**Product**
A wooden robot money box in kit form. Lay a coin on the tray that it holds out, and its arms tip the coin into its opening mouth.

**Who needs it and why**
- A seller of school science kits, who places one order a year and compares suppliers each time.
- Pupils build it, so they must be able to see how it works.
- Volume: 20,000 kits a year, with the same pieces every year so that spares fit.

**What it must do**
- Take US coins from dime to quarter: 18 to 24.3 mm across, at least 1.35 mm thick, up to 6 g.
- Start when a coin is laid down, make one bite within 3 s, and stop by itself, ready for the next.
- Hold 8 N of coins, and empty without tools.
- Draw no current while it waits.

**Limits**
- Space on the desk through all of its movement, switch included: 130 mm wide, 200 mm long, 200 mm high.
- Mass with cells: 250 g at most.
- A finger may press on the middle of the tray with 8 N.
- Indoor use, dry, in classrooms and bedrooms.

**Must fit**
- Two AA cells (IEC LR6, at most 14.5 x 50.5 mm), 3 V, bought by the user.

**Building it**
- A pupil builds it with a small cross-head screwdriver. No soldering and no wet glue.

**The maker**
- A wooden-kit workshop that packs kits but has no assembly line. Wired parts can be bought in ready soldered.
- New moulds and dies only for pieces under 50 mm.

---

**What one bite asks**

The smallest coin weighs about 2.3 g and the largest load is 6 g. A finger on the tray, at 8 N, is over a hundred times the coin's weight, so the finger sizes the structure. The motor has to lift the arms and the head as well as the coin.

**1. The coin is the switch**

A lever under the tray would have to trip on 0.02 N, which no cheap microswitch does. A light beam draws current while it waits. I let the coin bridge two nickel-plated steel plates, 2 mm apart. A round recess, 33 mm across, guides the coin: an 18 mm coin pushed forward against its side still overlaps the far plate by 0.5 mm. The tray droops 5 degrees toward the rim, so the coin doesn't slide back.

**2. One turn of a cam is one bite**

A reversing motor would need electronics and two end switches. A cam that always turns the same way needs one microswitch, which keeps the motor running after the coin has gone. At rest the cam holds the switch's lever down and only the gap between the plates keeps the circuit open.

The cam presses the left arm's tail down and lifts the arms 50.5 degrees. The tray then slopes 45 degrees, with its rear edge about 6 mm ahead of the chest and 12 mm above it. Weight brings everything back; a spring would only load the motor.

**3. The head opens with the arms**

A second drive for the mouth would need its own timing. Two plywood links, 55.6 mm between holes, tie the arms to the head and open it about 47 degrees. Two plywood washers on the left wall stop the arms at 54 degrees.

**4. Torque at each axis**

- Arms: an estimated 0.02 N m, with head and coin.
- Cam: at its steepest it lifts the arms 19 degrees in 16, so it needs 0.02 x 19/16 = 0.024 N m, or about 0.027 with friction.
- Motor: a 120:1 TT gear motor gives 0.09 N m stalled and 0.03 rated. At 48:1 the stall torque would be 0.036 N m, and the cam would use 75% of it.
- Head: an estimated 0.012 N m of weight, carried through the links.

**5. The motor stands through the floor**

The gear motor is about 69 mm long and the body 64.5 mm deep inside, so it can't lie fore and aft with its shaft toward the wall. It stands upright at the rear, with its can hanging through a 19.4 x 22.9 mm window. The slit beside its neck is 1.0 mm wide in plan, less than a dime's thickness. The complete wired motor passes up through this window, so nobody has to solder.

An ABS bracket holds the gearbox by one M3 bolt. Two pegs locate the bracket and four screws hold it. An ABS coupling slides on the shaft's flats. Its 19 mm flange, just inside the left wall, keeps it there, and its 15 mm neck carries the cam outside.

The cell holder goes across the back, where the cells can be changed with the bank standing.

**6. 3 mm plywood throughout**

There are roughly 500 cm2 of panels. A fourth millimetre would add 50 cm3 x 0.65 = 33 g and break the mass limit. Laser cutting needs no tools and suits panels over 50 mm.

The panels join by tenons 0.1 mm wider than their mortises, with L-shaped cuts that let their cheeks spring. Screws bite in 1.6 mm slots cut in from the panels' edges. The legs are part of the walls.

**7. A finger on the tray**

- The links hold the tray down-load: 8 N x 61 mm / 18.3 mm = 27 N, or 13 N each.
- Head rod, 2 mm steel: 13.3 N x 7.8 mm / 0.785 mm3 = 132 MPa, the highest steel stress in this path and low for C45 wire.
- Arm rod, 2 mm steel: 11.7 N x 4.5 mm / 0.785 mm3 = 67 MPa.
- The arm rod is pushed 23 N back and 6 N up. Its seats are open to the walls' top edges, so that it can also be snapped in from above. A sprung finger in each wall ends 0.3 mm above the rod and keeps it down.

**8. Small pieces that locate the rods**

Polyethylene cranks grip the arm rod's ends, and their hubs space the arms from the walls. One pattern of collar keeps the links on both the head rod and the pins. Polyethylene stretches over a rod 0.1 mm too large for the bore.

**Making**

- Plywood: laser cut. Round screw pilots are drilled afterwards. The tray and rim get 0.3 mm rastered pockets for terminals and plate corners.
- Cranks and collars: moulded HDPE, with draft on the cranks.
- Coupling and bracket: moulded ABS. The bracket's bolt holes need two slides.
- Contact plates: stamped from 0.38 mm steel, tumbled and nickel plated. Pads: die-cut felt.
- Rods: cut from drawn wire. Link pins: cold headed.
- Bought: gear motor, microswitch, cell holder with knife switch, eyes, terminals, screws and nuts.

**Leads**

Five leads, supplied soldered, run between holder, motor, microswitch and tray. The two tray leads leave through notches above the arms' mortises and hang in loops, so they follow the arms. A notch in the floor's rear edge pinches the right one.

**Assembly and service**

1. Build the head, with its rod and four inner collars.
2. Pass the motor up through the floor's window and bolt it in its bracket. Bolt the stop to the left wall.
3. Pin the links to the arms. Build the tray, with each lead through its arm first, and push on the right arm.
4. Screw the bracket to the body back and slip on the coupling.
5. Add the right wall, chest and head, then close with the left wall.
6. Slide the floor up the legs. Add switch, foot plate, pads, cam, holder board and holder.
7. Offer up the tray, then the left arm, with the links on the head rod. Press on the outer collars.
8. Press one crank on the arm rod and pass the rod through from the side. Press on the second crank, screw both cranks to the arms through the green collars, and put in the cells.

Cells change from behind. To empty the bank, tip the head back and turn it over.

**Check against the brief**

- Coins from 18 to 24.3 mm, 6 g: to be tested.
- Bite within 3 s: met on paper without a fuse, to be timed with one. One turn takes 360/240 = 1.5 s unloaded, and about 2.1 s even if the steepest load lasted the whole turn.
- Stops by itself, no current at rest: to be tested. The cam should coast about 12 degrees and holds the switch for about 40, both estimates.
- 8 N of coins: to be tested. The floor's two screws would carry 4 N each if the tenons gave no help. Room isn't shown either: 8 N is 144 quarters, 116 cm3 of solid metal, and the body holds 60 x 64.5 x 53 mm = 205 cm3 less the drive. A loose filling has to be tried, and the walls raised if it doesn't fit.
- Emptying without tools: met. By hand the head opens 50.5 degrees, which leaves about 40 mm between tray and face for a 24.3 mm coin.
- Seeing how it works: met. Cam, microswitch, arms and links all lie outside the walls.
- 8 N on the tray: met on paper for the rods, as worked above. The finger also levers the legs off the foot plate, over their front edges: 8 N x 68 mm / 9.5 mm = 57 N, or 29 N on each screw if the tenons gave no help, which is to be tested. Met on paper for standing: the middle of the tray lies 61 mm ahead of the arm rod and the front edges of the front pads 66.5 mm, so the load falls 5.5 mm inside them. With toes 25 mm shorter, an empty bank should tip forward at about this load; the longer ones cost about 4 g.
- Space: met. 114 mm wide over the left lead's loop, 174 mm long with the switch blade wide open, 172 mm high with the head at its stop.
- 250 g: to be weighed, since denser plywood could use up what is left. My estimate is 230 g with cells. That is over my own budget of 199 g.
- Two AA cells, 3 V: met. The 14.8 mm bays take 14.5 mm cells, and the 57 mm between contacts takes 50.5 mm and a spring pressed to 6.5 mm.
- Screwdriver only: to be tested with pupils, who must hold four small nuts by hand. The eyes need no wet glue; the felt pads still need a self-adhesive backing specified.
- Tools under 50 mm: met. The largest moulded piece is the bracket, 37 mm wide.
- 20,000 a year: not shown. The laser time per kit has to be worked out and set against the maker's machine hours.
- Same pieces every year: open. The suppliers of motor, switch and holder must be asked to keep them unchanged.
- Indoor, dry: met by material, with nickel-plated rods, pins and contact plates and dry plywood.

**Trade-offs I accept**

- The tapping screws that go into wood have only 3 to 4 mm of plywood to bite on, so repeated rebuilding will wear their holes.

**What I don't accept**

There is no fuse, and a stalled motor draws about 0.7 A, so protection in a stall is missed. Before release the red lead needs a resettable fuse that trips at about half of that, because its own resistance lowers the current. Still to be worked out is which fuse trips in a stall, with fresh cells and with weak ones, and yet lets the bite finish within 3 s: both a stall and the bite have to be timed with it in place.

With weak cells, at about 2 V, a slippery coin or one laid far back can slide off early and miss the mouth. The cam's lift or the tray's surface must change until trials at 2 V show such coins landing inside.

design.py (build123d, millimetres) builds the pieces and their assembly, and ends with product, the parts list, where each made piece names the folder of its shop programs. Its other words: bodies: what moves as one, the first standing still; joins: how the copies of a body hold; joints: a tree, each at 0 in the pose drawn; holds_by: the pair that keeps a setting, or hand, or load; stops: copies that meet at the end of a range; loops: pins that close a linkage; followers: pushed along until they touch; cables: drawn only; order: each copy with the way it comes from, and how far; show: about six seconds of the product at work; carries: the load of its use; yearly: how many are made in a year; spec: the ratings, loads, sizes and flows of such a product; turn: leaves its place by turning; drives: what moves each axis; tools: tool points with their payload. Part 1 of 2:

FILE: design.py
"""Coin-eating robot bank: a plywood kit whose arms tip a coin into its opening mouth.

x runs across the robot (+x is its left, the drive side), -y is its front, z is up.
"""
from math import acos, asin, atan2, cos, degrees, dist, radians, sin, tan

from build123d import *


def step(point, length, angle):
    """The point that lies length away in the direction angle."""
    return point[0] + length * cos(radians(angle)), point[1] + length * sin(radians(angle))


def bearing(start, end):
    """The direction from start to end."""
    return degrees(atan2(end[1] - start[1], end[0] - start[0]))


def pair(x, y):
    """A point and its mirror image."""
    return [(-x, y), (x, y)]


def corner(a, b, opposite):
    """The angle between the sides a and b of a triangle."""
    return degrees(acos((a * a + b * b - opposite * opposite) / (2 * a * b)))


# Plywood and its joints
PLY = 3
SLOT_PLAY = 0.1  # across a mortise
GRIP = 0.1  # sprung tenons and pushed-on plastic parts are at least this much tight
LEAD_IN, CORNER_R = 0.4, 1
ENGRAVE = 0.3  # the depth of a pocket that the laser rasters
TENON, TENON_WEB = 9.5, 4.5  # width, and the web between the two relief cuts
RELIEF, RELIEF_DEPTH, RELIEF_FOOT = 0.3, 2.8, 2.8
SCREW_D, SCREW_L, SCREW_HEAD, SCREW_FLANGE = 2.3, 7, (4.2, 1.4), 5.5
SCREW_HOLE, PILOT, SCREW_SLOT_DEPTH = 2.5, 1.6, 4.7  # round pilots are drilled after the laser
SMALL_HOLE, SMALL_PILOT = 2.3, 1.4  # for the 2 mm screws
SHORT_SCREW_L, LONG_SCREW_L, CAM_SCREW_L, CRANK_SCREW_L = 8, 10, 8, 12
ROD_D, ROD_HOLE, ROD_CHAMFER = 2, 2.3, 0.3
SEAM = 0.25

# The box
INSIDE = 30  # half the width between the walls
OUTSIDE = INSIDE + PLY
WALL_X = INSIDE + PLY / 2
FRONT, BACK = -30, 40.5  # outer faces of the front and back panels
FRONT_Y, BACK_Y = FRONT + PLY / 2, BACK - PLY / 2
REAR = BACK + PLY
CHEEK, CHEEK_SLANT = 3.5, 7  # the walls stand out in front
DECK_WIDTH, DECK_FRONT, DECK_REAR, DECK_R = 73, -34, 43, 2  # floor and lid
PAD_T = 2
Z_FOOT = PAD_T + PLY
Z_FLOOR, Z_SEAM, Z_LID = 31.5, 84.5, 129
LIP_WIDTH, LIP_DEPTH, LIP_R, LIP_PLAY = 31, 5.3, 2.2, 0.4

# Feet and legs
HEEL, HEEL_R, HEEL_GAP_Y = (22.25, 28), 20.75, 24
TOE, TOE_R, TOE_GAP_Y = (28.75, -51.5), 24.25, -55  # the toes bring the front pads under the middle of the tray
INSTEP_R = 120
FOOT_SLOT_Y, FOOT_SLOT_WIDTHS, FOOT_SLOT_R = (-16.5, 15), (10, 7), 3.1
LEG_Y = (2, 29.5)
LEG_TENON, LEG_TENON_Y, LEG_SCREW_Y = 10, 20.5, 11.5
PAD_D = 12
PADS = ((29, -66), (22, 38))

# Body
CHEST_TENON_Z = (43, 72.5)
CHEST_SCREW_Z = sum(CHEST_TENON_Z) / 2
CHEST_TENON_X, FLOOR_SCREW_Y = 18, -6.5
BACK_TOP, BACK_TENON, BACK_TENON_Z, BACK_SCREW_Z, BACK_TENON_X = 83, 13, 67.5, 53.5, 12
BOARD_TENON_Z, BOARD_TOP, BOARD_JAW = 43, 66, 2.6
WIRE_HOLE, WIRE_HOLE_AT = (7.5, 3.5), (30, 37.5)
WINDOW_PLAY = 0.5
CLEAT_X, CLEAT_DEPTH = -25, DECK_REAR - BACK  # a notch in the floor pinches the right tray lead
FINGER, FINGER_ROOT, FINGER_GAP = 2, 80.5, 2  # the catch over the arm rod
FINGER_BARB, BARB_RAMP, BARB_OVER_ROD = 0.65, 6, 0.3  # the rod bends the finger 0.35 on its way in
SLOT_AHEAD, SEAT_RAMP = 0.6, 30  # the slot lies ahead of the seat, which brings the barb over the rod's crown
EAR_R, EAR_HOLE = 5.7, 4.6

# Head
FACE_TENON_Z, SKULL_TENON_Z, SKULL_TENON = (96.5, 117), (102, 119), 9
FACE_SCREW_Z, SKULL_SCREW_Z = sum(FACE_TENON_Z) / 2, sum(SKULL_TENON_Z) / 2
LID_TENON_X, LID_TENON_Y, LID_TENON = 16, (-16.5, 27), 11.5
LID_SCREW_Y = sum(LID_TENON_Y) / 2
SKULL_BOTTOM, EAR_PLAY = 84, 0.4
EYE_D, EYE_X, EYE_Z = 20, 15, 111.5
EYE_CARD, DOME_D, DOME_H, DOME_WALL, PUPIL_D, PUPIL_T = 0.5, 18, 4, 0.25, 10.5, 0.4
NOSE_Z, NOSE_WIDTH, NOSE_UP, NOSE_DOWN = 90.3, 9, 5.6, 2.9
NOSE_SIDE_R, NOSE_BASE_R = 12, 16

# Gear motor (TT), its bracket and the coupling
MOTOR_X = 3
BOX_WIDTH, BOX_THICK, BOX_ABOVE, BOX_BELOW = 22.4, 18.8, 11, 26
NECK_END, CAN_END, CAP_END, CAN_D, CAN_FLATS, CAP_BOSS = 37.5, 46, 51, 20.4, 15.4, (10, 2)
BOX_BOSS_D, BOX_BOSS_BELOW, BOX_HOLES, BOX_HOLE_D = 4, 11, (17.5, 20.5), 3.1
CASE_SCREWS, CASE_SCREW_HEAD = (13, 23.5), 3.6
NECK_FLATS, NECK_HOOK, NECK_HOOK_BELOW = CAN_FLATS + 2, (5.5, 2, 1.5), 34
SHAFT_D, SHAFT_FLATS, SHAFT_L, SHAFT_BORE = 5.4, 3.7, 9, (1.8, 6)
TAG_SPAN, TAG_BELOW, TAG_OUT = 9, 48.5, 1.5
BRACKET_WALL, BRACKET_HIGH, BRACKET_FLANGE = 1.5, 17, 7.5
BRACKET_INSIDE, BRACKET_DEEP = BOX_THICK + SLOT_PLAY, BOX_WIDTH + SLOT_PLAY  # its flanges seat on the back with the gearbox free of load
BRACKET_WIDTH = BRACKET_INSIDE + 2 * BRACKET_WALL
BOSS_D, BOSS_HIGH, HEAD_ROOM = 4.2, 5, 4.6  # bosses for the bracket's screws, and room for their heads
BRACKET_PITCH, BRACKET_GRIDS, BRACKET_HOLE, BRACKET_SCREWS = (5, 5.5), ((4, 2), (3, 3)), 2, (30, 5.5)
BRACKET_DIMPLE = (3.4, 0.3)
PEG_D, PEG_L, PEG_AT = SMALL_HOLE - 2 * SLOT_PLAY, 2.5, (11.5, 6.5)  # two pegs locate the bracket in the back
MOTOR_BOLT_L, MOTOR_BOLT_HOLE, MOTOR_BOLT_SEAT = 25, 3.2, 6.6  # an M3 bolt through the gearbox's front mounting hole
COUPLING_NECK_D, SLEEVE_D = 15, 8.8
COUPLING_HOLE = COUPLING_NECK_D + 0.8  # in the left wall, which backs the neck if the cam is forced
FLANGE_D, FLANGE_T, FLANGE_PLAY = 19, 1.5, 0.3  # it runs inside the wall and keeps the coupling on the shaft
SOCKET_L, SOCKET_PLAY = 6, 0.1  # a sliding fit on the shaft, whose flats drive it
COUPLING_CORE, COUPLING_PILOT, COUPLING_PILOTS = 3, 1.9, 6
DRAFT, MOULD_R = 1, 0.6  # on the moulded pieces

# Axes, as (y, z)
A1 = (BACK - PLY - BOX_WIDTH / 2, 71)  # cam
A2 = (-5.5, 64)  # arms
A4 = (19.5, 101)  # rod through the head
A5 = (BACK_Y, 86.5)  # head hinge
BRACKET_Z = A1[1] - BOX_BOSS_BELOW - (BOX_BOSS_D + BRACKET_HIGH) / 2 - SEAM  # just under the gearbox's boss
MOTOR_BOLT_AT = (A1[0] - BOX_HOLES[0] / 2, A1[1] - BOX_HOLES[1])

# Arms, measured from A2 along and across the arm
ARM_X, ARM_DROOP, ARM_LIFT = 36, 5, 54  # the stop lies 1 mm beyond what the cam lifts
ARM_WIDTH, ARM_NOSE, TRAY_AT = 15, -66.5, -61
LUG, LUG_R = (-21.5, 9.7), 6
HOOK_D, HOOK_MOUTH, HOOK_LIP, HOOK_LIP_R = 5.5, 2, (2.2, -5), 1.5  # the mouth is shortened to keep the neck 6 wide
HUMP, HUMP_FROM = 9.5, (-12, -6.5)
TAIL_END, TAIL_TOP, TAIL_UNDER, TAIL_ROOT, TAIL_R = 20, 5, 4, 8, 4  # the top is raised to tip the tray 45 degrees
HUMP_END = 3.8  # the hump is cut back to clear the cam's sweep
STUB_END, STUB_TOP = 5.3, 6
WIRE_NOTCH, WIRE_NOTCH_UP = 2.6, 2.5
A3 = step(step(A2, LUG[0], ARM_DROOP), LUG[1], ARM_DROOP + 90)  # link pins
CRANK_SCREW, CRANK_END, CRANK_WIDTH, CRANK_T, CRANK_WALL = 11, 16.5, 6, 5, 1.6
WAIST, WAIST_AT, WAIST_R = 4.8, 5, 6
HUB_D, HUB_PLAY = HOOK_D - 0.1, 0.3
ARM_ROD_L = 2 * (ARM_X + PLY + CRANK_T)  # the cranks are pressed on flush with its ends, which sets the hubs' play
GREEN_D, GREEN_T = 6.5, 2
COUPLING_L = ARM_X - (MOTOR_X + BOX_THICK / 2 + SHAFT_L - SOCKET_L)  # it brings the cam in line with the arm
COUPLING_NECK_L = ARM_X - INSIDE + FLANGE_PLAY

# Tray, measured from the middle of its bar
TRAY_WIDTH, TRAY_REAR, TRAY_FRONT, TRAY_BOW, TRAY_R = 46.5, 16.5, -16.8, 2.5, 1.5
BAR_WIDTH, TRAY_TENON, TRAY_SPLIT = 15, 10, 6
PLATE, PLATE_T, PLATE_PITCH, PLATE_HOLE, PLATE_GAP, PLATE_R = 22, 0.38, 5.5, 2.4, 2, 1.5
PLATE_HOLES = 4  # each way
PLATE_X, PLATE_Y = (PLATE + PLATE_GAP) / 2, 3.75
RIM_SCREW = (PLATE_X + 1.5 * PLATE_PITCH, PLATE_Y - 1.5 * PLATE_PITCH)
RIM_SCREW_L = 8  # M2, with a nut under the tray, so that the contact can be drawn tight
RIM_REAR, RECESS_R, RECESS_Y = 0, 16.5, 2.5
RING_D, RING_T, RING_TONGUE, RING_REACH, BARREL_D, BARREL_L = 4.6, 0.5, 4, 9.5, 2, 4  # the ring stands proud of its pocket
RING_TURN = 15  # the terminals point toward the notches in the arms
# Pockets as (x0, x1, y0, y1): the tray's take the terminals, and the rim's take the plates' corners and keep them from turning
RING_POCKET = (RIM_SCREW[0] - SCREW_HOLE, RIM_SCREW[0] + RING_TONGUE + LEAD_IN, RIM_SCREW[1] - SCREW_HOLE, RIM_SCREW[1] + SCREW_HOLE)
PLATE_POCKET = (PLATE_X, TRAY_WIDTH / 2 + SEAM, PLATE_Y - PLATE / 2 - SLOT_PLAY, RIM_REAR + SEAM)
PLATE_Z = RING_T - ENGRAVE
RIM_Z = PLATE_Z + PLATE_T - ENGRAVE  # the metal stands so far proud that the screws squeeze it before the rim closes on the tray

# Links, pins and collars
LINK_WIDTH, LINK_BEND, LINK_X = 12.5, 35, ARM_X + PLY + 0.3
LINK_L = dist(A3, A4)
HEAD_ROD_L, PIN_L, PIN_HEAD_D, PIN_HEAD_T, PIN_FILLET = 100, 13, 4.2, 1, 0.2
COLLAR_D, COLLAR_L = 5.5, 3
COLLAR_X = LINK_X + PLY + 0.6  # the outer collars are set on a card; the inner ones are pressed home against the head

# Cam, microswitch (KW11) and arm stop
CAM_R, CAM_HUB_R, CAM_FINGER, CAM_SCREWS = 22.5, 8, 6, 7.5
CAM_FLANK_R, CAM_FLANK_FROM = 10, 13  # the leading flank curves back to even the motor's load
CAM_TOE, CAM_TOE_FROM, CAM_TOE_R = 8.5, (15, 17), 1.5
CAM_REST = 14  # the finger has passed the bottom by this angle
# The cam lays the switch's lever flat, so that it trips with the coupling's play taken up
SWITCH_AT, SWITCH_L, SWITCH_T, SWITCH_UP, SWITCH_DOWN, SWITCH_HOLES = (21.7, 40.5), 20, 6.4, 7.5, 2.6, 9.5
PLUNGER_R, PLUNGER_OUT = 0.5, 0.2  # pressed in
SWITCH_TAGS, SWITCH_TAG_L = (-8.1, 0.7, 8.1), 3.5  # common, normally open, normally closed
SWITCH_TAG_WIDTH, SWITCH_TAG_T = 3, 0.5
SHRINK_WALL, SHRINK_GRIP, SHRINK_TAIL = 0.3, 0.05, 5.5  # heat-shrink sleeves over the two tags in use
SHRINK_LEAN, SOLDER_AT = 28, 0.8  # the leads slant out past the floor's edge
LEVER_L, LEVER_WIDTH, LEVER_T, LEVER_KNUCKLE, LEVER_FREE = 18, 4, 0.3, 0.4, 14
LEVER_AT = (SWITCH_AT[0] + SWITCH_TAGS[0] - LEVER_KNUCKLE, SWITCH_AT[1] + SWITCH_UP + LEVER_KNUCKLE)
LEVER_ANGLE = bearing(LEVER_AT, A1) - degrees(asin((CAM_R + LEVER_T / 2) / dist(LEVER_AT, A1)))
STOP_D, STOP_BOLT_L = 12, 12  # an M2 bolt holds the stop, with a nut inside the wall
STOP_AT = step(step(A2, TAIL_END - TAIL_R, ARM_DROOP - ARM_LIFT), TAIL_R + STOP_D / 2, ARM_DROOP - ARM_LIFT - 80)  # meets the tail's round heel
# The cam's lift, as (cam, arms): the tray ends 45 degrees up, dwells there and drops
LIFT = ((244, 0), (258, 10), (272, 23), (288, 42), (294, 46.5), (302, 50.5), (326, 50.5), (330, 44), (340, 0))

# Cell holder, for two AA cells (IEC LR6)
HOLDER_L, HOLDER_HIGH, HOLDER_DEEP, HOLDER_Z = 63, 35, 17.5, 56.5
HOLDER_FLOOR, HOLDER_END, HOLDER_SCREW_X = 2, 2.5, 23
CELL_D, CELL_L, CELL_GRAMS = 14.3, 50.3, 23
CELL_BAY, CELL_PITCH, CELL_OUT = 14.8, 16.5, 10
EYELET_D, EYELET_SHANK, EYELET_T = 6, 2.5, 0.5
STAR_RECESS, STAR_SUNK, HOLDER_GROOVE = 8.5, 0.6, (0.8, 9)
OUTLET, OUTLET_OUT, OUTLET_DOWN = (4, 2.8), 3.6, (7, 0)  # the black and red leads slant out through the left end wall, clear of the cam
CONTACT_X = HOLDER_L / 2 - HOLDER_END - EYELET_T
SPRING_L, SPRING_WIRE = 2 * CONTACT_X - CELL_L, 0.7
BLADE_L, BLADE_WIDTH, BLADE_T, BLADE_OPEN = 32, 5.5, 0.4, 26
BLADE_X = -(HOLDER_L - HOLDER_END) / 2
WIRE_D = 1.3

SIDES = (-1, 1)
WALL_SCREWS = [(FRONT_Y, CHEST_SCREW_Z), (BACK_Y, BACK_SCREW_Z)]
HEAD_SCREWS = [(FRONT_Y, FACE_SCREW_Z), (BACK_Y, SKULL_SCREW_Z)]
SWITCH_SCREWS = [(SWITCH_AT[0] + side * SWITCH_HOLES / 2, SWITCH_AT[1]) for side in SIDES]
BRACKET_SCREW_AT = [(MOTOR_X + sx * BRACKET_SCREWS[0] / 2, BRACKET_Z + sz * BRACKET_SCREWS[1] / 2) for sx in SIDES for sz in SIDES]
PEGS = [(side * PEG_AT[0], side * PEG_AT[1]) for side in SIDES]
CELL_AXES, BAY_AXES = pair(CELL_PITCH / 2, CELL_OUT), pair(CELL_PITCH / 2, CELL_OUT + (CELL_BAY - CELL_D) / 2)
ON_BASE = (Align.CENTER, Align.CENTER, Align.MIN)
UNDER_BASE = (Align.CENTER, Align.CENTER, Align.MAX)
UP, LEFT, DOWN, RIGHT = 0, 90, 180, 270  # the way that a panel's edge faces in its sketch


# Joint features, added to the sketch of a panel

def tab(width):
    """A tab of one thickness with led-in corners, standing on the local x axis."""
    half = width / 2
    Polygon((-half, 0), (half, 0), (half, PLY - LEAD_IN), (half - LEAD_IN, PLY), (LEAD_IN - half, PLY), (-half, PLY - LEAD_IN), align=None)


def relief_cuts(web, start, depth, foot):
    """Two cuts from start to depth inside the edge, which then turn outward (or inward, if foot is negative)."""
    for side in SIDES:
        with Locations((side * web / 2, (start - depth) / 2)):
            Rectangle(RELIEF, start + depth + RELIEF, mode=Mode.SUBTRACT)
        if foot:
            with Locations((side * (web + foot) / 2, -depth)):
                Rectangle(abs(foot), RELIEF, mode=Mode.SUBTRACT)


def tenons(places, facing, width=TENON):
    """Tenons whose cheeks spring into their mortises."""
    for place in places:
        with Locations(Location(place, facing)):
            tab(width + GRIP)
            relief_cuts(width - TENON + TENON_WEB, PLY, RELIEF_DEPTH, RELIEF_FOOT)


def edge_slot(place, facing, width, depth):
    """A slot in from the edge, with a flared mouth."""
    with Locations(Location(place, facing)):
        Rectangle(width, 2 * depth, mode=Mode.SUBTRACT)
        Polygon(*pair(width / 2, -LEAD_IN), *pair(width / 2 + LEAD_IN, 0)[::-1], align=None, mode=Mode.SUBTRACT)


def screw_slot(place, facing):
    """A corner screw bites its flanks."""
    edge_slot(place, facing, PILOT, SCREW_SLOT_DEPTH)


def mortises(places, length=TENON, upright=True):
    with Locations(*places):
        Rectangle(length, PLY + SLOT_PLAY, rotation=90 if upright else 0, mode=Mode.SUBTRACT)


def holes(places, d):
    with Locations(*places):
        Circle(d / 2, mode=Mode.SUBTRACT)


def panel(x0, x1, y0, y1, mode=Mode.ADD):
    with Locations(((x0 + x1) / 2, (y0 + y1) / 2)):
        Rectangle(abs(x1 - x0), abs(y1 - y0), mode=mode)


def pockets(x0, x1, y0, y1):
    """A pocket and its mirror image, rastered into the top of a panel."""
    with Locations(*[(*place, PLY) for place in pair((x0 + x1) / 2, (y0 + y1) / 2)]):
        Box(x1 - x0, y1 - y0, ENGRAVE, align=UNDER_BASE, mode=Mode.SUBTRACT)


def near(sketch, *points):
    """The corners of a sketch that lie nearest to the points."""
    return [sketch.vertices().sort_by_distance((*point, 0))[0] for point in points]


# Feet and body

def make_foot_plate():
    instep = step(HEEL, HEEL_R + INSTEP_R, bearing(HEEL, TOE) + corner(HEEL_R + INSTEP_R, dist(HEEL, TOE), TOE_R + INSTEP_R))
    gap = (0, TOE_GAP_Y)
    gap_r = dist(gap, TOE) - TOE_R
    heel_start, heel_end = step(HEEL, HEEL_R, 180), step(HEEL, HEEL_R, bearing(HEEL, instep))
    toe_start, toe_end = step(TOE, TOE_R, bearing(TOE, instep)), step(TOE, TOE_R, bearing(TOE, gap))
    with BuildPart() as part:
        with BuildSketch() as sketch:
            with BuildLine():
                Polyline((0, HEEL_GAP_Y), (heel_start[0], HEEL_GAP_Y), heel_start)
                ThreePointArc(heel_start, step(HEEL, HEEL_R, 90), heel_end)
                RadiusArc(heel_end, toe_start, -INSTEP_R)
                ThreePointArc(toe_start, step(TOE, TOE_R, -90), toe_end)
                RadiusArc(toe_end, step(gap, gap_r, 90), -gap_r)
                mirror(about=Plane.YZ)
            make_face()
            slot = [(side * width / 2, y) for side, way in zip(SIDES, (-1, 1)) for y, width in list(zip(FOOT_SLOT_Y, FOOT_SLOT_WIDTHS))[::way]]
            Polygon(*slot, align=None, mode=Mode.SUBTRACT)
            fillet(near(sketch, *slot), FOOT_SLOT_R)
            mortises(pair(WALL_X, LEG_TENON_Y), LEG_TENON)
            holes(pair(WALL_X, LEG_SCREW_Y), SCREW_HOLE)
        extrude(amount=PLY)
    return part.part


def make_pad():
    with BuildPart() as part:
        Cylinder(PAD_D / 2, PAD_T, align=ON_BASE)
    return part.part


def deck():
    """The outline of the floor and the lid."""
    with Locations((0, (DECK_FRONT + DECK_REAR) / 2)):
        RectangleRounded(DECK_WIDTH, DECK_REAR - DECK_FRONT, DECK_R)


def make_floor():
    half, front = CAN_FLATS / 2 + TAG_OUT + WINDOW_PLAY, A1[0] - BOX_WIDTH / 2 - WINDOW_PLAY
    window = [MOTOR_X + side * half for side in SIDES]
    notch_end = MOTOR_X + BOX_THICK / 2 + SHAFT_L + WINDOW_PLAY
    notch = [A1[0] + side * (SHAFT_D / 2 + WINDOW_PLAY) for side in SIDES]
    with BuildPart() as part:
        with BuildSketch() as sketch:
            deck()
            mortises(pair(WALL_X, sum(LEG_Y) / 2), LEG_Y[1] - LEG_Y[0] + SEAM)
            mortises(pair(CHEST_TENON_X, FRONT_Y), upright=False)
            mortises(pair(BACK_TENON_X, BACK_Y), BACK_TENON, upright=False)
            panel(*window, front, BACK - PLY, Mode.SUBTRACT)
            panel(MOTOR_X, notch_end, *notch, Mode.SUBTRACT)  # lets the output shaft through
            fillet(near(sketch, *[(x, front) for x in window], *[(notch_end, y) for y in notch]), CORNER_R)
            holes(pair(WALL_X, FLOOR_SCREW_Y), SCREW_HOLE)
            edge_slot((CLEAT_X, DECK_REAR), UP, WIRE_D - GRIP, CLEAT_DEPTH)
        extrude(amount=PLY)
    return part.part


def body_side(sketch):
    """What both walls share, drawn in (y, z): leg, hinge ear, rod slot and joints."""
    slot_y = [A2[0] - SLOT_AHEAD + side * ROD_HOLE / 2 for side in SIDES]
    finger_y, finger_tip = slot_y[1] + FINGER, A2[1] + ROD_D / 2 + BARB_OVER_ROD
    seat_front, seat_rear = step(A2, ROD_HOLE / 2, 180 + SEAT_RAMP), step(A2, ROD_HOLE / 2, 0)
    ramp_top = (slot_y[0], seat_front[1] + (seat_front[0] - slot_y[0]) / tan(radians(SEAT_RAMP)))
    Polygon((FRONT, Z_FLOOR), (REAR, Z_FLOOR), (REAR, Z_SEAM), (FRONT, Z_SEAM),
            (FRONT - CHEEK, Z_SEAM - CHEEK_SLANT), (FRONT - CHEEK, Z_FLOOR + CHEEK_SLANT), align=None)
    panel(*LEG_Y, Z_FOOT, Z_FLOOR)
    with Locations(A5):
        Circle(EAR_R)
    panel(A5[0] - EAR_R, A5[0], Z_SEAM, A5[1])
    holes([A5], EAR_HOLE)
    # The arm rod slides down this slot and back into its seat, where the end of a sprung finger stands on it like a pawl
    Polygon((slot_y[0], Z_SEAM), ramp_top, seat_front, seat_rear, (seat_rear[0], finger_tip), (slot_y[1] - FINGER_BARB, finger_tip),
            (slot_y[1] - FINGER_BARB, finger_tip + LEAD_IN), (slot_y[1], finger_tip + BARB_RAMP), (slot_y[1], Z_SEAM), align=None, mode=Mode.SUBTRACT)
    holes([A2], ROD_HOLE)
    chamfer(near(sketch, *[(y, Z_SEAM) for y in slot_y]), 2 * LEAD_IN)
    panel(finger_y, finger_y + FINGER_GAP, finger_tip, FINGER_ROOT, Mode.SUBTRACT)
    fillet(near(sketch, (finger_y, FINGER_ROOT), (finger_y + FINGER_GAP, FINGER_ROOT)), 2 * LEAD_IN)
    panel(A2[0], finger_y + FINGER_GAP, finger_tip - RELIEF, finger_tip, Mode.SUBTRACT)
    # Two sprung jaws take the holder's board
    with Locations(Location((REAR, BOARD_TENON_Z), RIGHT)):
        Rectangle(TENON, 2 * PLY, mode=Mode.SUBTRACT)
        relief_cuts(TENON + 2 * BOARD_JAW, 0, PLY + BOARD_JAW, -RELIEF_FOOT)
    chamfer(near(sketch, *[(REAR, BOARD_TENON_Z + side * TENON / 2) for side in SIDES]), LEAD_IN)
    mortises([(FRONT_Y, z) for z in CHEST_TENON_Z])
    mortises([(BACK_Y, BACK_TENON_Z)], BACK_TENON)
    screw_slot((FLOOR_SCREW_Y, Z_FLOOR), DOWN)
    tenons([(LEG_TENON_Y, Z_FOOT)], DOWN, LEG_TENON)
    screw_slot((LEG_SCREW_Y, Z_FOOT), DOWN)


def make_right_wall():
    with BuildPart() as part:
        with BuildSketch() as sketch:
            body_side(sketch)
            holes(WALL_SCREWS, SCREW_HOLE)
            with Locations(WIRE_HOLE_AT):
                RectangleRounded(*WIRE_HOLE, CORNER_R, mode=Mode.SUBTRACT)
        extrude(amount=PLY)
    return part.part


def make_left_wall():
    """The drive side. It has no corner screws: its tenons, the floor and the foot plate hold it."""
    with BuildPart() as part:
        with BuildSketch() as sketch:
            body_side(sketch)
            holes([A1], COUPLING_HOLE)
            holes(SWITCH_SCREWS, SMALL_PILOT)
            holes([STOP_AT], SMALL_HOLE)
        extrude(amount=PLY)
    return part.part


def make_chest():
    half, bottom = LIP_WIDTH / 2 + LIP_PLAY, Z_SEAM - LIP_DEPTH - LIP_PLAY
    with BuildPart() as part:
        with BuildSketch() as sketch:
            panel(-INSIDE, INSIDE, Z_FLOOR, Z_SEAM)
            panel(-half, half, bottom, Z_SEAM, Mode.SUBTRACT)
            fillet(near(sketch, *pair(half, bottom), *pair(half, Z_SEAM)), LIP_R + LIP_PLAY)
            tenons(pair(CHEST_TENON_X, Z_FLOOR), DOWN)
            for side, facing in zip(SIDES, (LEFT, RIGHT)):
                tenons([(side * INSIDE, z) for z in CHEST_TENON_Z], facing)
                screw_slot((side * INSIDE, CHEST_SCREW_Z), facing)
        extrude(amount=PLY)
    return part.part


def make_body_back():
    with BuildPart() as part:
        with BuildSketch():
            panel(-INSIDE, INSIDE, Z_FLOOR, BACK_TOP)
            tenons(pair(BACK_TENON_X, Z_FLOOR), DOWN, BACK_TENON)
            for side, facing in zip(SIDES, (LEFT, RIGHT)):
                tenons([(side * INSIDE, BACK_TENON_Z)], facing, BACK_TENON)
                screw_slot((side * INSIDE, BACK_SCREW_Z), facing)
            holes([*BRACKET_SCREW_AT, *[(MOTOR_X + x, BRACKET_Z + z) for x, z in PEGS]], SMALL_HOLE)
            holes(pair(HOLDER_SCREW_X, HOLDER_Z), SMALL_PILOT)
        extrude(amount=PLY)
    return part.part


def make_holder_board():
    with BuildPart() as part:
        with BuildSketch():
            panel(-INSIDE + SLOT_PLAY, INSIDE - SLOT_PLAY, BOARD_TENON_Z - TENON / 2 - GRIP / 2, BOARD_TOP)
            with Locations((0, BOARD_TENON_Z)):
                Rectangle(2 * OUTSIDE, TENON + GRIP)
            holes(pair(HOLDER_SCREW_X, HOLDER_Z), SMALL_HOLE)
            with Locations(*[(MOTOR_X + side * BRACKET_SCREWS[0] / 2, BRACKET_Z) for side in SIDES]):  # over the heads of the bracket's screws
                SlotCenterToCenter(BRACKET_SCREWS[1], HEAD_ROOM, rotation=90, mode=Mode.SUBTRACT)
        extrude(amount=PLY)
    return part.part


def make_stop_washer():
    with BuildPart() as part:
        with BuildSketch():
            Circle(STOP_D / 2)
            holes([(0, 0)], SMALL_HOLE)
        extrude(amount=PLY)
    return part.part


# Head

def make_face_panel():
    half, bottom, jaw = LIP_WIDTH / 2, Z_SEAM - LIP_DEPTH, Z_SEAM + SEAM
    with BuildPart() as part:
        with BuildSketch() as sketch:
            panel(-INSIDE, INSIDE, jaw, Z_LID)
            panel(-half, half, bottom, jaw)
            fillet(near(sketch, *pair(half, bottom), *pair(half, jaw)), LIP_R)
            tenons(pair(LID_TENON_X, Z_LID), UP)
            for side, facing in zip(SIDES, (LEFT, RIGHT)):
                tenons([(side * INSIDE, z) for z in FACE_TENON_Z], facing)
                screw_slot((side * INSIDE, FACE_SCREW_Z), facing)
            holes([(0, NOSE_Z)], PILOT)
        extrude(amount=PLY)
    return part.part


def make_head_back():
    clear = A5[1] + EAR_R + EAR_PLAY
    with BuildPart() as part:
        with BuildSketch():
            panel(-INSIDE, INSIDE, clear, Z_LID)
            panel(-INSIDE + SEAM, INSIDE - SEAM, SKULL_BOTTOM, clear)
            tenons(pair(LID_TENON_X, Z_LID), UP)
            for side, facing in zip(SIDES, (LEFT, RIGHT)):
                tenons([(side * INSIDE, z) for z in SKULL_TENON_Z], facing, SKULL_TENON)
                screw_slot((side * INSIDE, SKULL_SCREW_Z), facing)
                with Locations(Location((side * (INSIDE - SEAM), A5[1]), facing)):
                    tab(PLY)  # the square pivot of the head
        extrude(amount=PLY)
    return part.part


def make_head_side():
    r = EAR_R + EAR_PLAY
    with BuildPart() as part:
        with BuildSketch():
            with BuildLine():
                Polyline((A5[0], A5[1] + r), (REAR, A5[1] + r), (REAR, Z_LID), (FRONT, Z_LID), (FRONT - CHEEK, Z_LID - CHEEK_SLANT),
                         (FRONT - CHEEK, Z_SEAM + CHEEK_SLANT), (FRONT, Z_SEAM), (A5[0] - r, Z_SEAM), (A5[0] - r, A5[1]))
                RadiusArc((A5[0] - r, A5[1]), (A5[0], A5[1] + r), r)
            make_face()
            tenons([(y, Z_LID) for y in LID_TENON_Y], UP, LID_TENON)
            screw_slot((LID_SCREW_Y, Z_LID), UP)
            mortises([(FRONT_Y, z) for z in FACE_TENON_Z])
            mortises([(BACK_Y, z) for z in SKULL_TENON_Z], SKULL_TENON)
            holes(HEAD_SCREWS, SCREW_HOLE)
            holes([A4], ROD_HOLE)
        extrude(amount=PLY)
    return part.part


def make_lid():
    with BuildPart() as part:
        with BuildSketch():
            deck()
            mortises([*pair(LID_TENON_X, FRONT_Y), *pair(LID_TENON_X, BACK_Y)], upright=False)
            mortises([place for y in LID_TENON_Y for place in pair(WALL_X, y)], LID_TENON)
            holes(pair(WALL_X, LID_SCREW_Y), SCREW_HOLE)
        extrude(amount=PLY)
    return part.part


def make_nose():
    left, right = pair(NOSE_WIDTH / 2, -NOSE_DOWN)
    with BuildPart() as part:
        with BuildSketch() as sketch:
            with BuildLine():
                RadiusArc(left, (0, NOSE_UP), NOSE_SIDE_R)
                RadiusArc((0, NOSE_UP), right, NOSE_SIDE_R)
                RadiusArc(right, left, NOSE_BASE_R)
            make_face()
            fillet(sketch.vertices(), CORNER_R)
            holes([(0, 0)], SCREW_HOLE)
        extrude(amount=PLY)
    return part.part


def make_eye_card():
    with BuildPart() as part:
        Cylinder(EYE_D / 2, EYE_CARD, align=ON_BASE)
    return part.part


def make_eye_dome():
    with BuildPart() as part:
        with BuildSketch(Plane.XZ):
            Ellipse(DOME_D / 2, DOME_H)
            panel(0, EYE_D / 2, 0, DOME_WALL)
            Ellipse(DOME_D / 2 - DOME_WALL, DOME_H - DOME_WALL, mode=Mode.SUBTRACT)
            panel(0, EYE_D, 0, EYE_D, Mode.INTERSECT)
        revolve(axis=Axis.Z)
    return part.part


def make_pupil():
    with BuildPart() as part:
        Cylinder(PUPIL_D / 2, PUPIL_T, align=ON_BASE)
    return part.part


# Arms, tray and links

def arm(sketch, tail):
    """An arm about its pivot. The hook takes the crank's hub; tail gives the corners from the hook round to the hump."""
    half, r = ARM_WIDTH / 2, HOOK_D / 2
    throat = step((0, 0), r, -90)
    Polygon((ARM_NOSE, half), (ARM_NOSE, -half), (HOOK_LIP[0], -half), HOOK_LIP, throat, (0, r), *tail,
            (HUMP_FROM[1], HUMP), (HUMP_FROM[0], half), align=None)
    fillet(near(sketch, (HOOK_LIP[0], -half), HOOK_LIP), HOOK_LIP_R)
    fillet(near(sketch, tail[-1], (HUMP_FROM[1], HUMP), (HUMP_FROM[0], half)), TAIL_R)
    holes([(0, 0)], HOOK_D)
    with Locations((ARM_NOSE, 0)):
        Circle(half)
    with Locations((LUG[0], LUG[1] / 2)):
        SlotCenterToCenter(LUG[1], 2 * LUG_R, rotation=90)
    holes([LUG], ROD_HOLE)
    holes([(-CRANK_SCREW, 0)], SMALL_PILOT)
    mortises([(TRAY_AT, 0)], TRAY_TENON, upright=False)
    panel(TRAY_AT - WIRE_NOTCH / 2, TRAY_AT + WIRE_NOTCH / 2, 0, WIRE_NOTCH_UP, Mode.SUBTRACT)
    holes([(TRAY_AT, WIRE_NOTCH_UP)], WIRE_NOTCH)


def make_left_arm():
    mouth, heel, tip = (HOOK_MOUTH, HOOK_D / 2), (TAIL_END, -TAIL_UNDER), (TAIL_END, TAIL_TOP)
    with BuildPart() as part:
        with BuildSketch() as sketch:
            arm(sketch, [mouth, (TAIL_ROOT, -TAIL_UNDER), heel, tip, (TAIL_ROOT, TAIL_TOP), (HUMP_END, HUMP)])
            fillet(near(sketch, heel), TAIL_R)
            fillet(near(sketch, mouth, tip), CORNER_R)
        extrude(amount=PLY)
    return part.part


def make_right_arm():
    end = [(STUB_END, HOOK_D / 2), (STUB_END, STUB_TOP)]
    with BuildPart() as part:
        with BuildSketch() as sketch:
            arm(sketch, [*end, (0, HUMP)])
            fillet(near(sketch, *end), CORNER_R)
        extrude(amount=PLY)
    return part.part


def tray_outline(rear):
    """The bow-fronted outline that the tray and its rim share."""
    left, right = pair(TRAY_WIDTH / 2, TRAY_FRONT)
    with BuildSketch() as sketch:
        with BuildLine():
            Polyline(left, *pair(TRAY_WIDTH / 2, rear), right)
            ThreePointArc(right, (0, TRAY_FRONT - TRAY_BOW), left)
        make_face()
        fillet(near(sketch, left, right), TRAY_R)
    return sketch.sketch


def make_tray():
    with BuildPart() as part:
        with BuildSketch() as sketch:
            add(tray_outline(TRAY_REAR))
            fillet(near(sketch, *pair(TRAY_WIDTH / 2, TRAY_REAR)), TRAY_R)
            Rectangle(2 * ARM_X, BAR_WIDTH)
            for side, facing in zip(SIDES, (LEFT, RIGHT)):
                with Locations(Location((side * ARM_X, 0), facing)):
                    tab(TRAY_TENON + GRIP)
                    relief_cuts(TRAY_TENON / 2, PLY, TRAY_SPLIT - PLY, 0)
            holes([*pair(*RIM_SCREW), *pair(RIM_SCREW[0], RIM_SCREW[1] + 3 * PLATE_PITCH)], SMALL_HOLE)
        extrude(amount=PLY)
        pockets(*RING_POCKET)
    return part.part


def make_tray_rim():
    """Drawn as it is cut, underside up."""
    with BuildPart() as part:
        with BuildSketch():
            add(tray_outline(RIM_REAR))
            holes([(0, RECESS_Y)], 2 * RECESS_R)
            holes(pair(*RIM_SCREW), SCREW_HOLE)
        extrude(amount=PLY)
        pockets(*PLATE_POCKET)
    return part.part


def make_contact_plate():
    with BuildPart() as part:
        with BuildSketch():
            RectangleRounded(PLATE, PLATE, PLATE_R)
            with GridLocations(PLATE_PITCH, PLATE_PITCH, PLATE_HOLES, PLATE_HOLES):
                Circle(PLATE_HOLE / 2, mode=Mode.SUBTRACT)
        extrude(amount=PLATE_T)
    return part.part


def make_ring_terminal():
    """Its tongue is cranked up by one thickness to the crimp barrel."""
    half = BARREL_D / 3
    with BuildPart() as part:
        with BuildSketch():
            Circle(RING_D / 2)
            panel(0, RING_TONGUE, -half, half)
            holes([(0, 0)], SCREW_HOLE)
        extrude(amount=RING_T)
        with BuildSketch(Plane.XY.offset(RING_T)):
            panel(RING_TONGUE - RING_T, RING_REACH - BARREL_L + RING_T, -half, half)
        extrude(amount=RING_T)
        with BuildSketch(Plane.YZ.offset(RING_REACH)):
            with Locations((0, RING_T + BARREL_D / 2)):
                Circle(BARREL_D / 2)
                Circle(BARREL_D / 2 - RING_T, mode=Mode.SUBTRACT)
        extrude(amount=-BARREL_L)
    return part.part


def make_link():
    knee = (LINK_L / 2, LINK_L / 2 * tan(radians(LINK_BEND / 2)))
    ends = [(0, 0), (LINK_L, 0)]
    with BuildPart() as part:
        with BuildSketch():
            for end in ends:
                with Locations(step(end, dist(end, knee) / 2, bearing(end, knee))):
                    SlotCenterToCenter(dist(end, knee), LINK_WIDTH, rotation=bearing(end, knee))
            holes(ends, ROD_HOLE)
        extrude(amount=PLY)
    return part.part


def rod(length):
    with BuildPart() as part:
        Cylinder(ROD_D / 2, length, align=ON_BASE)
        chamfer(part.edges().filter_by(GeomType.CIRCLE), ROD_CHAMFER)
    return part.part


def make_arm_rod():
    return rod(ARM_ROD_L)


def make_head_rod():
    return rod(HEAD_ROD_L)


def make_link_pin():
    with BuildPart() as part:
        Cylinder(PIN_HEAD_D / 2, PIN_HEAD_T, align=UNDER_BASE)
        chamfer(part.edges().filter_by(GeomType.CIRCLE).sort_by(Axis.Z)[0], LEAD_IN)
        Cylinder(ROD_D / 2, PIN_L, align=ON_BASE)
        chamfer(part.edges().filter_by(GeomType.CIRCLE).sort_by(Axis.Z)[-1], ROD_CHAMFER)
        fillet(part.edges().filter_by(GeomType.CIRCLE).filter_by_position(Axis.Z, 0, 0).sort_by(SortBy.RADIUS)[0], PIN_FILLET)
    return part.part


def ring(d, bore, length):
    with BuildPart() as part:
        Cylinder(d / 2, length, align=ON_BASE)
        Hole(bore / 2)
        chamfer(part.edges().filter_by(GeomType.CIRCLE).sort_by(SortBy.RADIUS)[:2], ROD_CHAMFER)
    return part.part


def make_orange_collar():
    return ring(COLLAR_D, ROD_D - GRIP, COLLAR_L)


def make_green_collar():
    return ring(GREEN_D, SMALL_HOLE, GREEN_T)


def crank_lever():
    with BuildPart() as part:
        with BuildSketch():
            with Locations((-CRANK_END / 2, 0)):
                SlotCenterToCenter(CRANK_END, CRANK_WIDTH)
            holes([(-WAIST_AT, side * (WAIST / 2 + WAIST_R)) for side in SIDES], 2 * WAIST_R)
        extrude(amount=CRANK_T, taper=DRAFT)
    return part.part


def make_crank():
    """The lever lies on the arm at z = 0; the hub runs through the arm's hook up to the wall."""
    hub = ARM_X + PLY - OUTSIDE - HUB_PLAY
    pocket, boss = CRANK_WIDTH - 2 * CRANK_WALL, SMALL_HOLE / 2 + CRANK_WALL
    with BuildPart() as part:
        add(crank_lever())
        with BuildSketch():
            Circle(HUB_D / 2)
        extrude(amount=-hub, taper=DRAFT / 2)
        chamfer(part.edges().filter_by(GeomType.CIRCLE).sort_by(Axis.Z)[0], LEAD_IN)
        with BuildSketch():  # cored from the hidden side
            for start, end, width in ((CRANK_WIDTH / 2, CRANK_SCREW - boss, WAIST - 2 * CRANK_WALL), (CRANK_SCREW + boss, CRANK_END + pocket / 2, pocket)):
                with Locations((-(start + end) / 2, 0)):
                    SlotOverall(end - start, width)
        extrude(amount=CRANK_T - CRANK_WALL, taper=DRAFT, mode=Mode.SUBTRACT)
        Hole((ROD_D - GRIP) / 2)
        with Locations((0, 0, -hub)):
            Cone(ROD_D / 2 + ROD_CHAMFER, (ROD_D - GRIP) / 2, LEAD_IN, align=ON_BASE, mode=Mode.SUBTRACT)
        with Locations((-CRANK_SCREW, 0)):
            Hole(SMALL_HOLE / 2)
    return part.part


# Drive

def make_cam():
    """Drawn finger down. It turns anticlockwise: the curved flank leads and the toe trails as the dwell."""
    half = CAM_FINGER / 2
    flank = (half - CAM_FLANK_R, -CAM_FLANK_FROM)
    tip = step((0, 0), CAM_R, bearing((0, 0), flank) + corner(CAM_R, dist((0, 0), flank), CAM_FLANK_R))
    toe = step((0, 0), CAM_R, -90 - degrees(asin(CAM_TOE / CAM_R)))
    with BuildPart() as part:
        with BuildSketch() as sketch:
            with BuildLine():
                Polyline((half, -CAM_FLANK_FROM), (half, 0), (-half, 0), (-half, -CAM_TOE_FROM[0]), (-CAM_TOE, -CAM_TOE_FROM[1]), toe)
                RadiusArc(toe, tip, -CAM_R)
                RadiusArc(tip, (half, -CAM_FLANK_FROM), -CAM_FLANK_R)
            make_face()
            fillet(near(sketch, tip, toe, (-CAM_TOE, -CAM_TOE_FROM[1])), CAM_TOE_R)
            Circle(CAM_HUB_R)
            holes(pair(CAM_SCREWS / 2, 0), SCREW_HOLE)
        extrude(amount=PLY)
    return part.part


def double_d(play=0.0):
    """The section of the TT gear motor's output shaft."""
    with BuildSketch() as sketch:
        Circle((SHAFT_D + play) / 2)
        Rectangle(SHAFT_FLATS + play, 2 * SHAFT_D, mode=Mode.INTERSECT)
    return sketch.sketch


def coupling_blank():
    """Flange and sleeve, with the socket in the sleeve's end. The flange faces the wall at z = 0."""
    length = COUPLING_L - COUPLING_NECK_L
    with BuildPart() as part:
        Cylinder(FLANGE_D / 2, FLANGE_T, align=ON_BASE)
        with BuildSketch(Plane.XY.offset(FLANGE_T)):
            Circle(SLEEVE_D / 2)
        extrude(amount=length - FLANGE_T, taper=DRAFT)
        fillet(part.edges().filter_by_position(Axis.Z, FLANGE_T - 0.01, FLANGE_T + 0.01).sort_by(SortBy.RADIUS)[0], MOULD_R)
        with BuildSketch(Plane.XY.offset(length)):  # fits the TT motor's 5.4 x 3.7 shaft
            add(double_d(SOCKET_PLAY))
        extrude(amount=-SOCKET_L, mode=Mode.SUBTRACT)
        chamfer(part.faces().sort_by(Axis.Z)[-1].inner_wires()[0].edges(), ROD_CHAMFER)
    return part.part


def make_coupling():
    """It is captive between the shaft's end and the left wall. Its neck passes through the wall and carries the cam."""
    cam_face = Plane.XY.offset(-COUPLING_NECK_L)
    with BuildPart() as part:
        with BuildSketch():
            Circle(COUPLING_NECK_D / 2)
        extrude(amount=-COUPLING_NECK_L, taper=DRAFT)
        chamfer(part.edges().filter_by(GeomType.CIRCLE).sort_by(Axis.Z)[0], LEAD_IN)
        add(coupling_blank())
        fillet(part.edges().filter_by_position(Axis.Z, -0.01, 0.01).sort_by(SortBy.RADIUS)[0], LEAD_IN)
        with BuildSketch(cam_face):  # cored from the cam's side
            Circle(COUPLING_CORE / 2)
        extrude(amount=COUPLING_L - SOCKET_L, taper=DRAFT, mode=Mode.SUBTRACT)
        with BuildSketch(cam_face):  # two take the cam's screws, and the rest core the neck
            with PolarLocations(CAM_SCREWS / 2, COUPLING_PILOTS):
                Circle(COUPLING_PILOT / 2)
        extrude(amount=CAM_SCREW_L - PLY + 0.7, taper=DRAFT / 2, mode=Mode.SUBTRACT)
    return part.part


def drafted(width, height):
    """A trapezoid on the x axis that is width across at its top. Gives its top corners."""
    top = pair(width / 2, height)
    Polygon(*pair(width / 2 + height * tan(radians(DRAFT)), 0), *top[::-1], align=None)
    return top


def bracket_blank():
    """The bracket's outside: a hat section with drafted ends, and two bosses on each flange."""
    width, depth = BRACKET_WIDTH, BRACKET_DEEP + BRACKET_WALL
    with BuildPart() as part:
        with BuildSketch(Plane.XZ) as sketch:
            fillet(near(sketch, *drafted(width, depth)), MOULD_R + BRACKET_WALL)
            drafted(width + 2 * BRACKET_FLANGE, BRACKET_WALL)
            fillet(near(sketch, *pair(width / 2, BRACKET_WALL)), MOULD_R)
        extrude(amount=BRACKET_HIGH, both=True)
        with BuildSketch(Plane.YZ):
            drafted(BRACKET_HIGH, depth)
        extrude(amount=width, both=True, mode=Mode.INTERSECT)
        with BuildSketch(Plane.XY.offset(BRACKET_WALL)):
            with GridLocations(*BRACKET_SCREWS, 2, 2):
                Circle(BOSS_D / 2)
        extrude(amount=BOSS_HIGH - BRACKET_WALL, taper=DRAFT)
        fillet(part.edges().filter_by(GeomType.CIRCLE).filter_by_position(Axis.Z, BRACKET_WALL - 0.01, BRACKET_WALL + 0.01), LEAD_IN)
        with BuildSketch(Plane.XY.offset(depth)):
            with GridLocations(*BRACKET_PITCH, *BRACKET_GRIDS[0]):
                Circle(BRACKET_DIMPLE[0] / 2)
        extrude(amount=-BRACKET_DIMPLE[1], mode=Mode.SUBTRACT)
    return part.part


def bolt_way(side, reach=BRACKET_FLANGE):
    """The motor bolt's hole in one side of the bracket, and a flat seat for its head or nut."""
    seat = Plane((side * BRACKET_WIDTH / 2, MOTOR_BOLT_AT[1] - BRACKET_Z, BACK - PLY - MOTOR_BOLT_AT[0]), z_dir=(side, 0, 0))
    with BuildPart() as part:
        with Locations(seat):
            Cylinder(MOTOR_BOLT_SEAT / 2, reach, align=ON_BASE)
            Cylinder(MOTOR_BOLT_HOLE / 2, 2 * BRACKET_WALL, align=UNDER_BASE)
    return part.part


def make_motor_bracket():
    """A perforated saddle into which the gearbox is bolted. It is pegged to the body's back and screwed from behind."""
    with BuildPart() as part:
        add(bracket_blank())
        with BuildSketch(Plane.XZ) as sketch:
            fillet(near(sketch, *drafted(BRACKET_INSIDE, BRACKET_DEEP)), MOULD_R)
        extrude(amount=BRACKET_HIGH, both=True, mode=Mode.SUBTRACT)
        for counts in BRACKET_GRIDS:
            with GridLocations(*BRACKET_PITCH, *counts):
                Hole(BRACKET_HOLE / 2)
        with GridLocations(*BRACKET_SCREWS, 2, 2):
            Hole(PILOT / 2)
        for side in SIDES:
            add(bolt_way(side), mode=Mode.SUBTRACT)
        with BuildSketch():
            with Locations(*PEGS):
                Circle(PEG_D / 2)
        extrude(amount=-PEG_L, taper=DRAFT)
        chamfer(part.edges().filter_by(GeomType.CIRCLE).group_by(Axis.Z)[0], LEAD_IN)
    return part.part


# Bought parts

def cross_recess(head_d):
    Rectangle(0.6 * head_d, 0.15 * head_d)
    Rectangle(0.15 * head_d, 0.6 * head_d)


def make_gearbox():
    """The TT gear motor's case, about its output shaft."""
    with BuildPart() as part:
        with BuildSketch() as sketch:
            panel(-BOX_WIDTH / 2, BOX_WIDTH / 2, -BOX_BELOW, BOX_ABOVE)
            fillet(near(sketch, *pair(BOX_WIDTH / 2, BOX_ABOVE)), 5)
        extrude(amount=BOX_THICK / 2, both=True)
        fillet(part.edges().filter_by(Axis.Z, reverse=True).filter_by_position(Axis.Y, 1 - BOX_BELOW, BOX_ABOVE + 1), 0.8)
        with Locations(*pair(BOX_HOLES[0] / 2, -BOX_HOLES[1])):
            Hole(BOX_HOLE_D / 2)
        with BuildSketch(Plane.XY.offset(BOX_THICK / 2)):  # the sunk heads of the two case screws
            with Locations(*pair(CASE_SCREWS[0] / 2, -CASE_SCREWS[1])):
                Circle(CASE_SCREW_HEAD / 2)
                Circle(CASE_SCREW_HEAD / 2 - SEAM, mode=Mode.SUBTRACT)
                cross_recess(CASE_SCREW_HEAD)
        extrude(amount=-1, mode=Mode.SUBTRACT)
        with BuildSketch():
            with Locations((0, BOX_ABOVE + 2)):
                RectangleRounded(5, 6, 1)
            holes([(0, BOX_ABOVE + 2.5)], 2.5)
        extrude(amount=1.3, both=True)
        with BuildSketch(Plane.XZ.offset(BOX_BELOW)):
            Circle(BOX_WIDTH / 2 - SEAM)
            Rectangle(BOX_WIDTH, NECK_FLATS, mode=Mode.INTERSECT)
        extrude(amount=NECK_END - BOX_BELOW)
        with Locations((0, -NECK_HOOK_BELOW, NECK_FLATS / 2)):  # a hook, and the window beside it
            Box(*NECK_HOOK, align=ON_BASE)
            with Locations((0, NECK_HOOK[1], 0)):
                Box(*NECK_HOOK, align=UNDER_BASE, mode=Mode.SUBTRACT)
        with Locations((0, -BOX_BOSS_BELOW, BOX_THICK / 2)):
            Cylinder(BOX_BOSS_D / 2, 2, align=ON_BASE)
        Cylinder(SHAFT_D / 2 + 0.05, BOX_THICK, align=ON_BASE, mode=Mode.SUBTRACT)
    return part.part

def motor_length(start, end):
    """A length of the 130 motor's flatted section, measured down from the output shaft."""
    with BuildSketch(Plane.XZ.offset(start)) as sketch:
        Circle(CAN_D / 2)
        Rectangle(CAN_D, CAN_FLATS, mode=Mode.INTERSECT)
    return extrude(sketch.sketch, amount=end - start, mode=Mode.PRIVATE)


def make_motor():
    """The 130 motor's can, where it stands out of the gearbox."""
    with BuildPart() as part:
        add(motor_length(NECK_END, CAN_END))
    return part.part


def make_motor_cap():
    """The brush cap, with its two solder tags."""
    with BuildPart() as part:
        add(motor_length(CAN_END, CAP_END))
        fillet(part.faces().sort_by(Axis.Y)[0].edges(), 1)
        with BuildSketch(Plane.XZ.offset(CAP_END)):
            Circle(CAP_BOSS[0] / 2)
        extrude(amount=CAP_BOSS[1])
        with Locations(*[(*place, CAN_FLATS / 2) for place in pair(TAG_SPAN / 2, -TAG_BELOW)]):
            Box(2, 0.6, TAG_OUT, align=ON_BASE)
    return part.part


def make_output_shaft():
    with BuildPart() as part:
        Cylinder(SHAFT_D / 2, BOX_THICK / 2 + 1, align=ON_BASE)
        with BuildSketch():
            add(double_d())
        extrude(amount=BOX_THICK / 2 + SHAFT_L)
        with Locations((0, 0, BOX_THICK / 2 + SHAFT_L)):
            Hole(SHAFT_BORE[0] / 2, SHAFT_BORE[1])
    return part.part


def make_microswitch():
    with BuildPart() as part:
        with BuildSketch():
            with Locations((0, (SWITCH_UP - SWITCH_DOWN) / 2)):
                RectangleRounded(SWITCH_L, SWITCH_UP + SWITCH_DOWN, 0.5)
            holes(pair(SWITCH_HOLES / 2, 0), SMALL_HOLE)
        extrude(amount=SWITCH_T)
        with BuildSketch(Plane.XY.offset(SWITCH_T / 2)):
            for x in SWITCH_TAGS:
                panel(x - SWITCH_TAG_T / 2, x + SWITCH_TAG_T / 2, -SWITCH_DOWN - SWITCH_TAG_L, -SWITCH_DOWN)
            with Locations((-2.5, SWITCH_UP + PLUNGER_OUT - PLUNGER_R)):
                Circle(PLUNGER_R)
        extrude(amount=SWITCH_TAG_WIDTH / 2, both=True)
    return part.part


def make_tag_sleeve():
    """Heat-shrink tube over a switch tag, which ends at z = 0, and over the two leads that are soldered to it."""
    tail = Plane((SOLDER_AT, 0, 0), x_dir=(0, 1, 0), z_dir=(sin(radians(SHRINK_LEAN)), 0, -cos(radians(SHRINK_LEAN))))
    with BuildPart() as part:
        with BuildSketch(Plane.XY.offset(SWITCH_TAG_L)):
            RectangleRounded(SWITCH_TAG_WIDTH + 2 * SHRINK_WALL, 2 * (WIRE_D + SHRINK_WALL) + SWITCH_TAG_T / 2, WIRE_D / 2)
        extrude(amount=-SWITCH_TAG_L - 2 * SHRINK_WALL)
        with BuildSketch(tail):
            SlotCenterToCenter(WIRE_D, WIRE_D + 2 * SHRINK_WALL)
        extrude(amount=SHRINK_TAIL)
        with BuildSketch(tail):
            SlotCenterToCenter(WIRE_D, WIRE_D)
        extrude(amount=SHRINK_TAIL, mode=Mode.SUBTRACT)
        Box(SWITCH_TAG_WIDTH - SHRINK_GRIP, SWITCH_TAG_T - SHRINK_GRIP, SWITCH_TAG_L, align=ON_BASE, mode=Mode.SUBTRACT)
    return part.part


def make_switch_lever():
    with BuildPart() as part:
        with BuildSketch():
            Circle(LEVER_KNUCKLE)
            panel(0, LEVER_L, -LEVER_T / 2, LEVER_T / 2)
        extrude(amount=LEVER_WIDTH / 2, both=True)
    return part.part


def make_cell_holder():
    """Its floor lies on z = 0 and the cells run along y."""
    inside = HOLDER_L - 2 * HOLDER_END
    with BuildPart() as part:
        with BuildSketch(Plane.XZ) as sketch:
            panel(-HOLDER_HIGH / 2, HOLDER_HIGH / 2, 0, HOLDER_DEEP)
            fillet(near(sketch, *pair(HOLDER_HIGH / 2, HOLDER_DEEP)), 5)
        extrude(amount=HOLDER_L / 2, both=True)
        with BuildSketch(Plane.XZ):
            with Locations(*BAY_AXES):
                Circle(CELL_BAY / 2)
            panel(-CELL_PITCH / 2, CELL_PITCH / 2, HOLDER_FLOOR, HOLDER_DEEP)
            panel(-(CELL_PITCH + CELL_D) / 2 + LEAD_IN, (CELL_PITCH + CELL_D) / 2 - LEAD_IN, CELL_OUT, HOLDER_DEEP)
            panel(-HOLDER_HIGH, HOLDER_HIGH, CELL_OUT + 3.5, HOLDER_DEEP)
        extrude(amount=inside / 2, both=True, mode=Mode.SUBTRACT)
        with BuildSketch(Plane.XZ):  # the saddle between the cells
            panel(-CELL_PITCH / 2, CELL_PITCH / 2, 0, CELL_OUT)
            holes(BAY_AXES, CELL_BAY)
        extrude(amount=inside / 4, both=True)
        with BuildSketch(Plane.XY.offset(CELL_OUT - 1.5)):  # between and beside the four lips
            Rectangle(HOLDER_HIGH, inside / 4)
            for side in SIDES:
                panel(-HOLDER_HIGH, HOLDER_HIGH, side * (inside / 2 - 7), side * inside / 2)
        extrude(amount=HOLDER_DEEP, mode=Mode.SUBTRACT)
        with BuildSketch(Plane.XZ):
            with Locations(*CELL_AXES):
                Circle(EYELET_SHANK / 2)
        extrude(amount=HOLDER_L, both=True, mode=Mode.SUBTRACT)
        for side in SIDES:  # the eyelets' stars lie sunk in the end walls
            with BuildSketch(Plane.XZ.offset(side * (HOLDER_L - STAR_SUNK) / 2)):
                with Locations(*CELL_AXES):
                    Circle(STAR_RECESS / 2)
                if side > 0:
                    with Locations((0, CELL_OUT)):
                        Rectangle(*HOLDER_GROOVE)
            extrude(amount=STAR_SUNK / 2, both=True, mode=Mode.SUBTRACT)
        with BuildSketch(Plane.XZ.offset(-HOLDER_L / 2)):  # the leads' outlets
            with Locations(*[(-down, OUTLET_OUT) for down in OUTLET_DOWN]):
                SlotOverall(*OUTLET)
        extrude(amount=HOLDER_END, mode=Mode.SUBTRACT)
        with Locations((0, BLADE_X, CELL_OUT - BLADE_WIDTH)):  # the blade's slit
            Box(HOLDER_HIGH, BLADE_T + 0.1, HOLDER_DEEP, align=ON_BASE, mode=Mode.SUBTRACT)
        with Locations(*[(0, side * HOLDER_SCREW_X) for side in SIDES]):
            Hole(SMALL_HOLE / 2)
    return part.part


def make_eyelet():
    """A contact, riveted through the holder's end wall and split into a star outside."""
    star = EYELET_T + HOLDER_END - STAR_SUNK
    with BuildPart() as part:
        Cylinder(EYELET_D / 2, EYELET_T, align=ON_BASE)
        Cylinder(EYELET_SHANK / 2, star, align=ON_BASE)
        with BuildSketch(Plane.XY.offset(star)):
            Circle(EYELET_SHANK / 2 + 0.2)
            with PolarLocations(2.2, 6):
                Rectangle(2.6, 1.3)
        extrude(amount=0.3)
        with Locations((0, 0, star + 0.3)):
            Hole(EYELET_SHANK / 2 - 0.4, star - EYELET_T)
    return part.part


def make_cell_spring():
    """A conical coil, pressed from 10 mm to its fitted length. Its first turn is closed round the eyelet's head."""
    length, wide, narrow = SPRING_L + EYELET_T, (EYELET_D + SPRING_WIRE) / 2, 2
    with BuildPart() as part:
        with BuildLine():
            coil = Helix((length - SPRING_WIRE) / 4, length - SPRING_WIRE, wide, (0, 0, SPRING_WIRE / 2), cone_angle=-degrees(atan2(wide - narrow, length - SPRING_WIRE)))
        with BuildSketch(Plane(coil @ 0, z_dir=coil % 0)):
            Circle(0.4 * SPRING_WIRE)
        sweep(is_frenet=True)
        for z, r in ((0, wide), (length - SPRING_WIRE, narrow)):
            with BuildSketch(Plane.XY.offset(z)):
                Circle(r + SPRING_WIRE / 2)
                Circle(r - SPRING_WIRE / 2, mode=Mode.SUBTRACT)
            extrude(amount=SPRING_WIRE)
    return part.part


def make_switch_blade():
    with BuildPart() as part:
        with BuildSketch():
            with Locations((0, BLADE_L / 2)):
                SlotCenterToCenter(BLADE_L, BLADE_WIDTH, rotation=90)
            holes([(0, 0), (0, CELL_PITCH)], EYELET_SHANK)
            panel(-BLADE_WIDTH, 0, CELL_PITCH - EYELET_SHANK / 2 - SEAM, CELL_PITCH + EYELET_SHANK / 2, Mode.SUBTRACT)
        extrude(amount=BLADE_T / 2, both=True)
    return part.part


def make_cell():
    with BuildPart() as part:
        Cylinder(CELL_D / 2, CELL_L - 1.2, align=ON_BASE)
        chamfer(part.edges().filter_by(GeomType.CIRCLE), 0.4)
        Cylinder(2.55, CELL_L, align=ON_BASE)
    return part.part
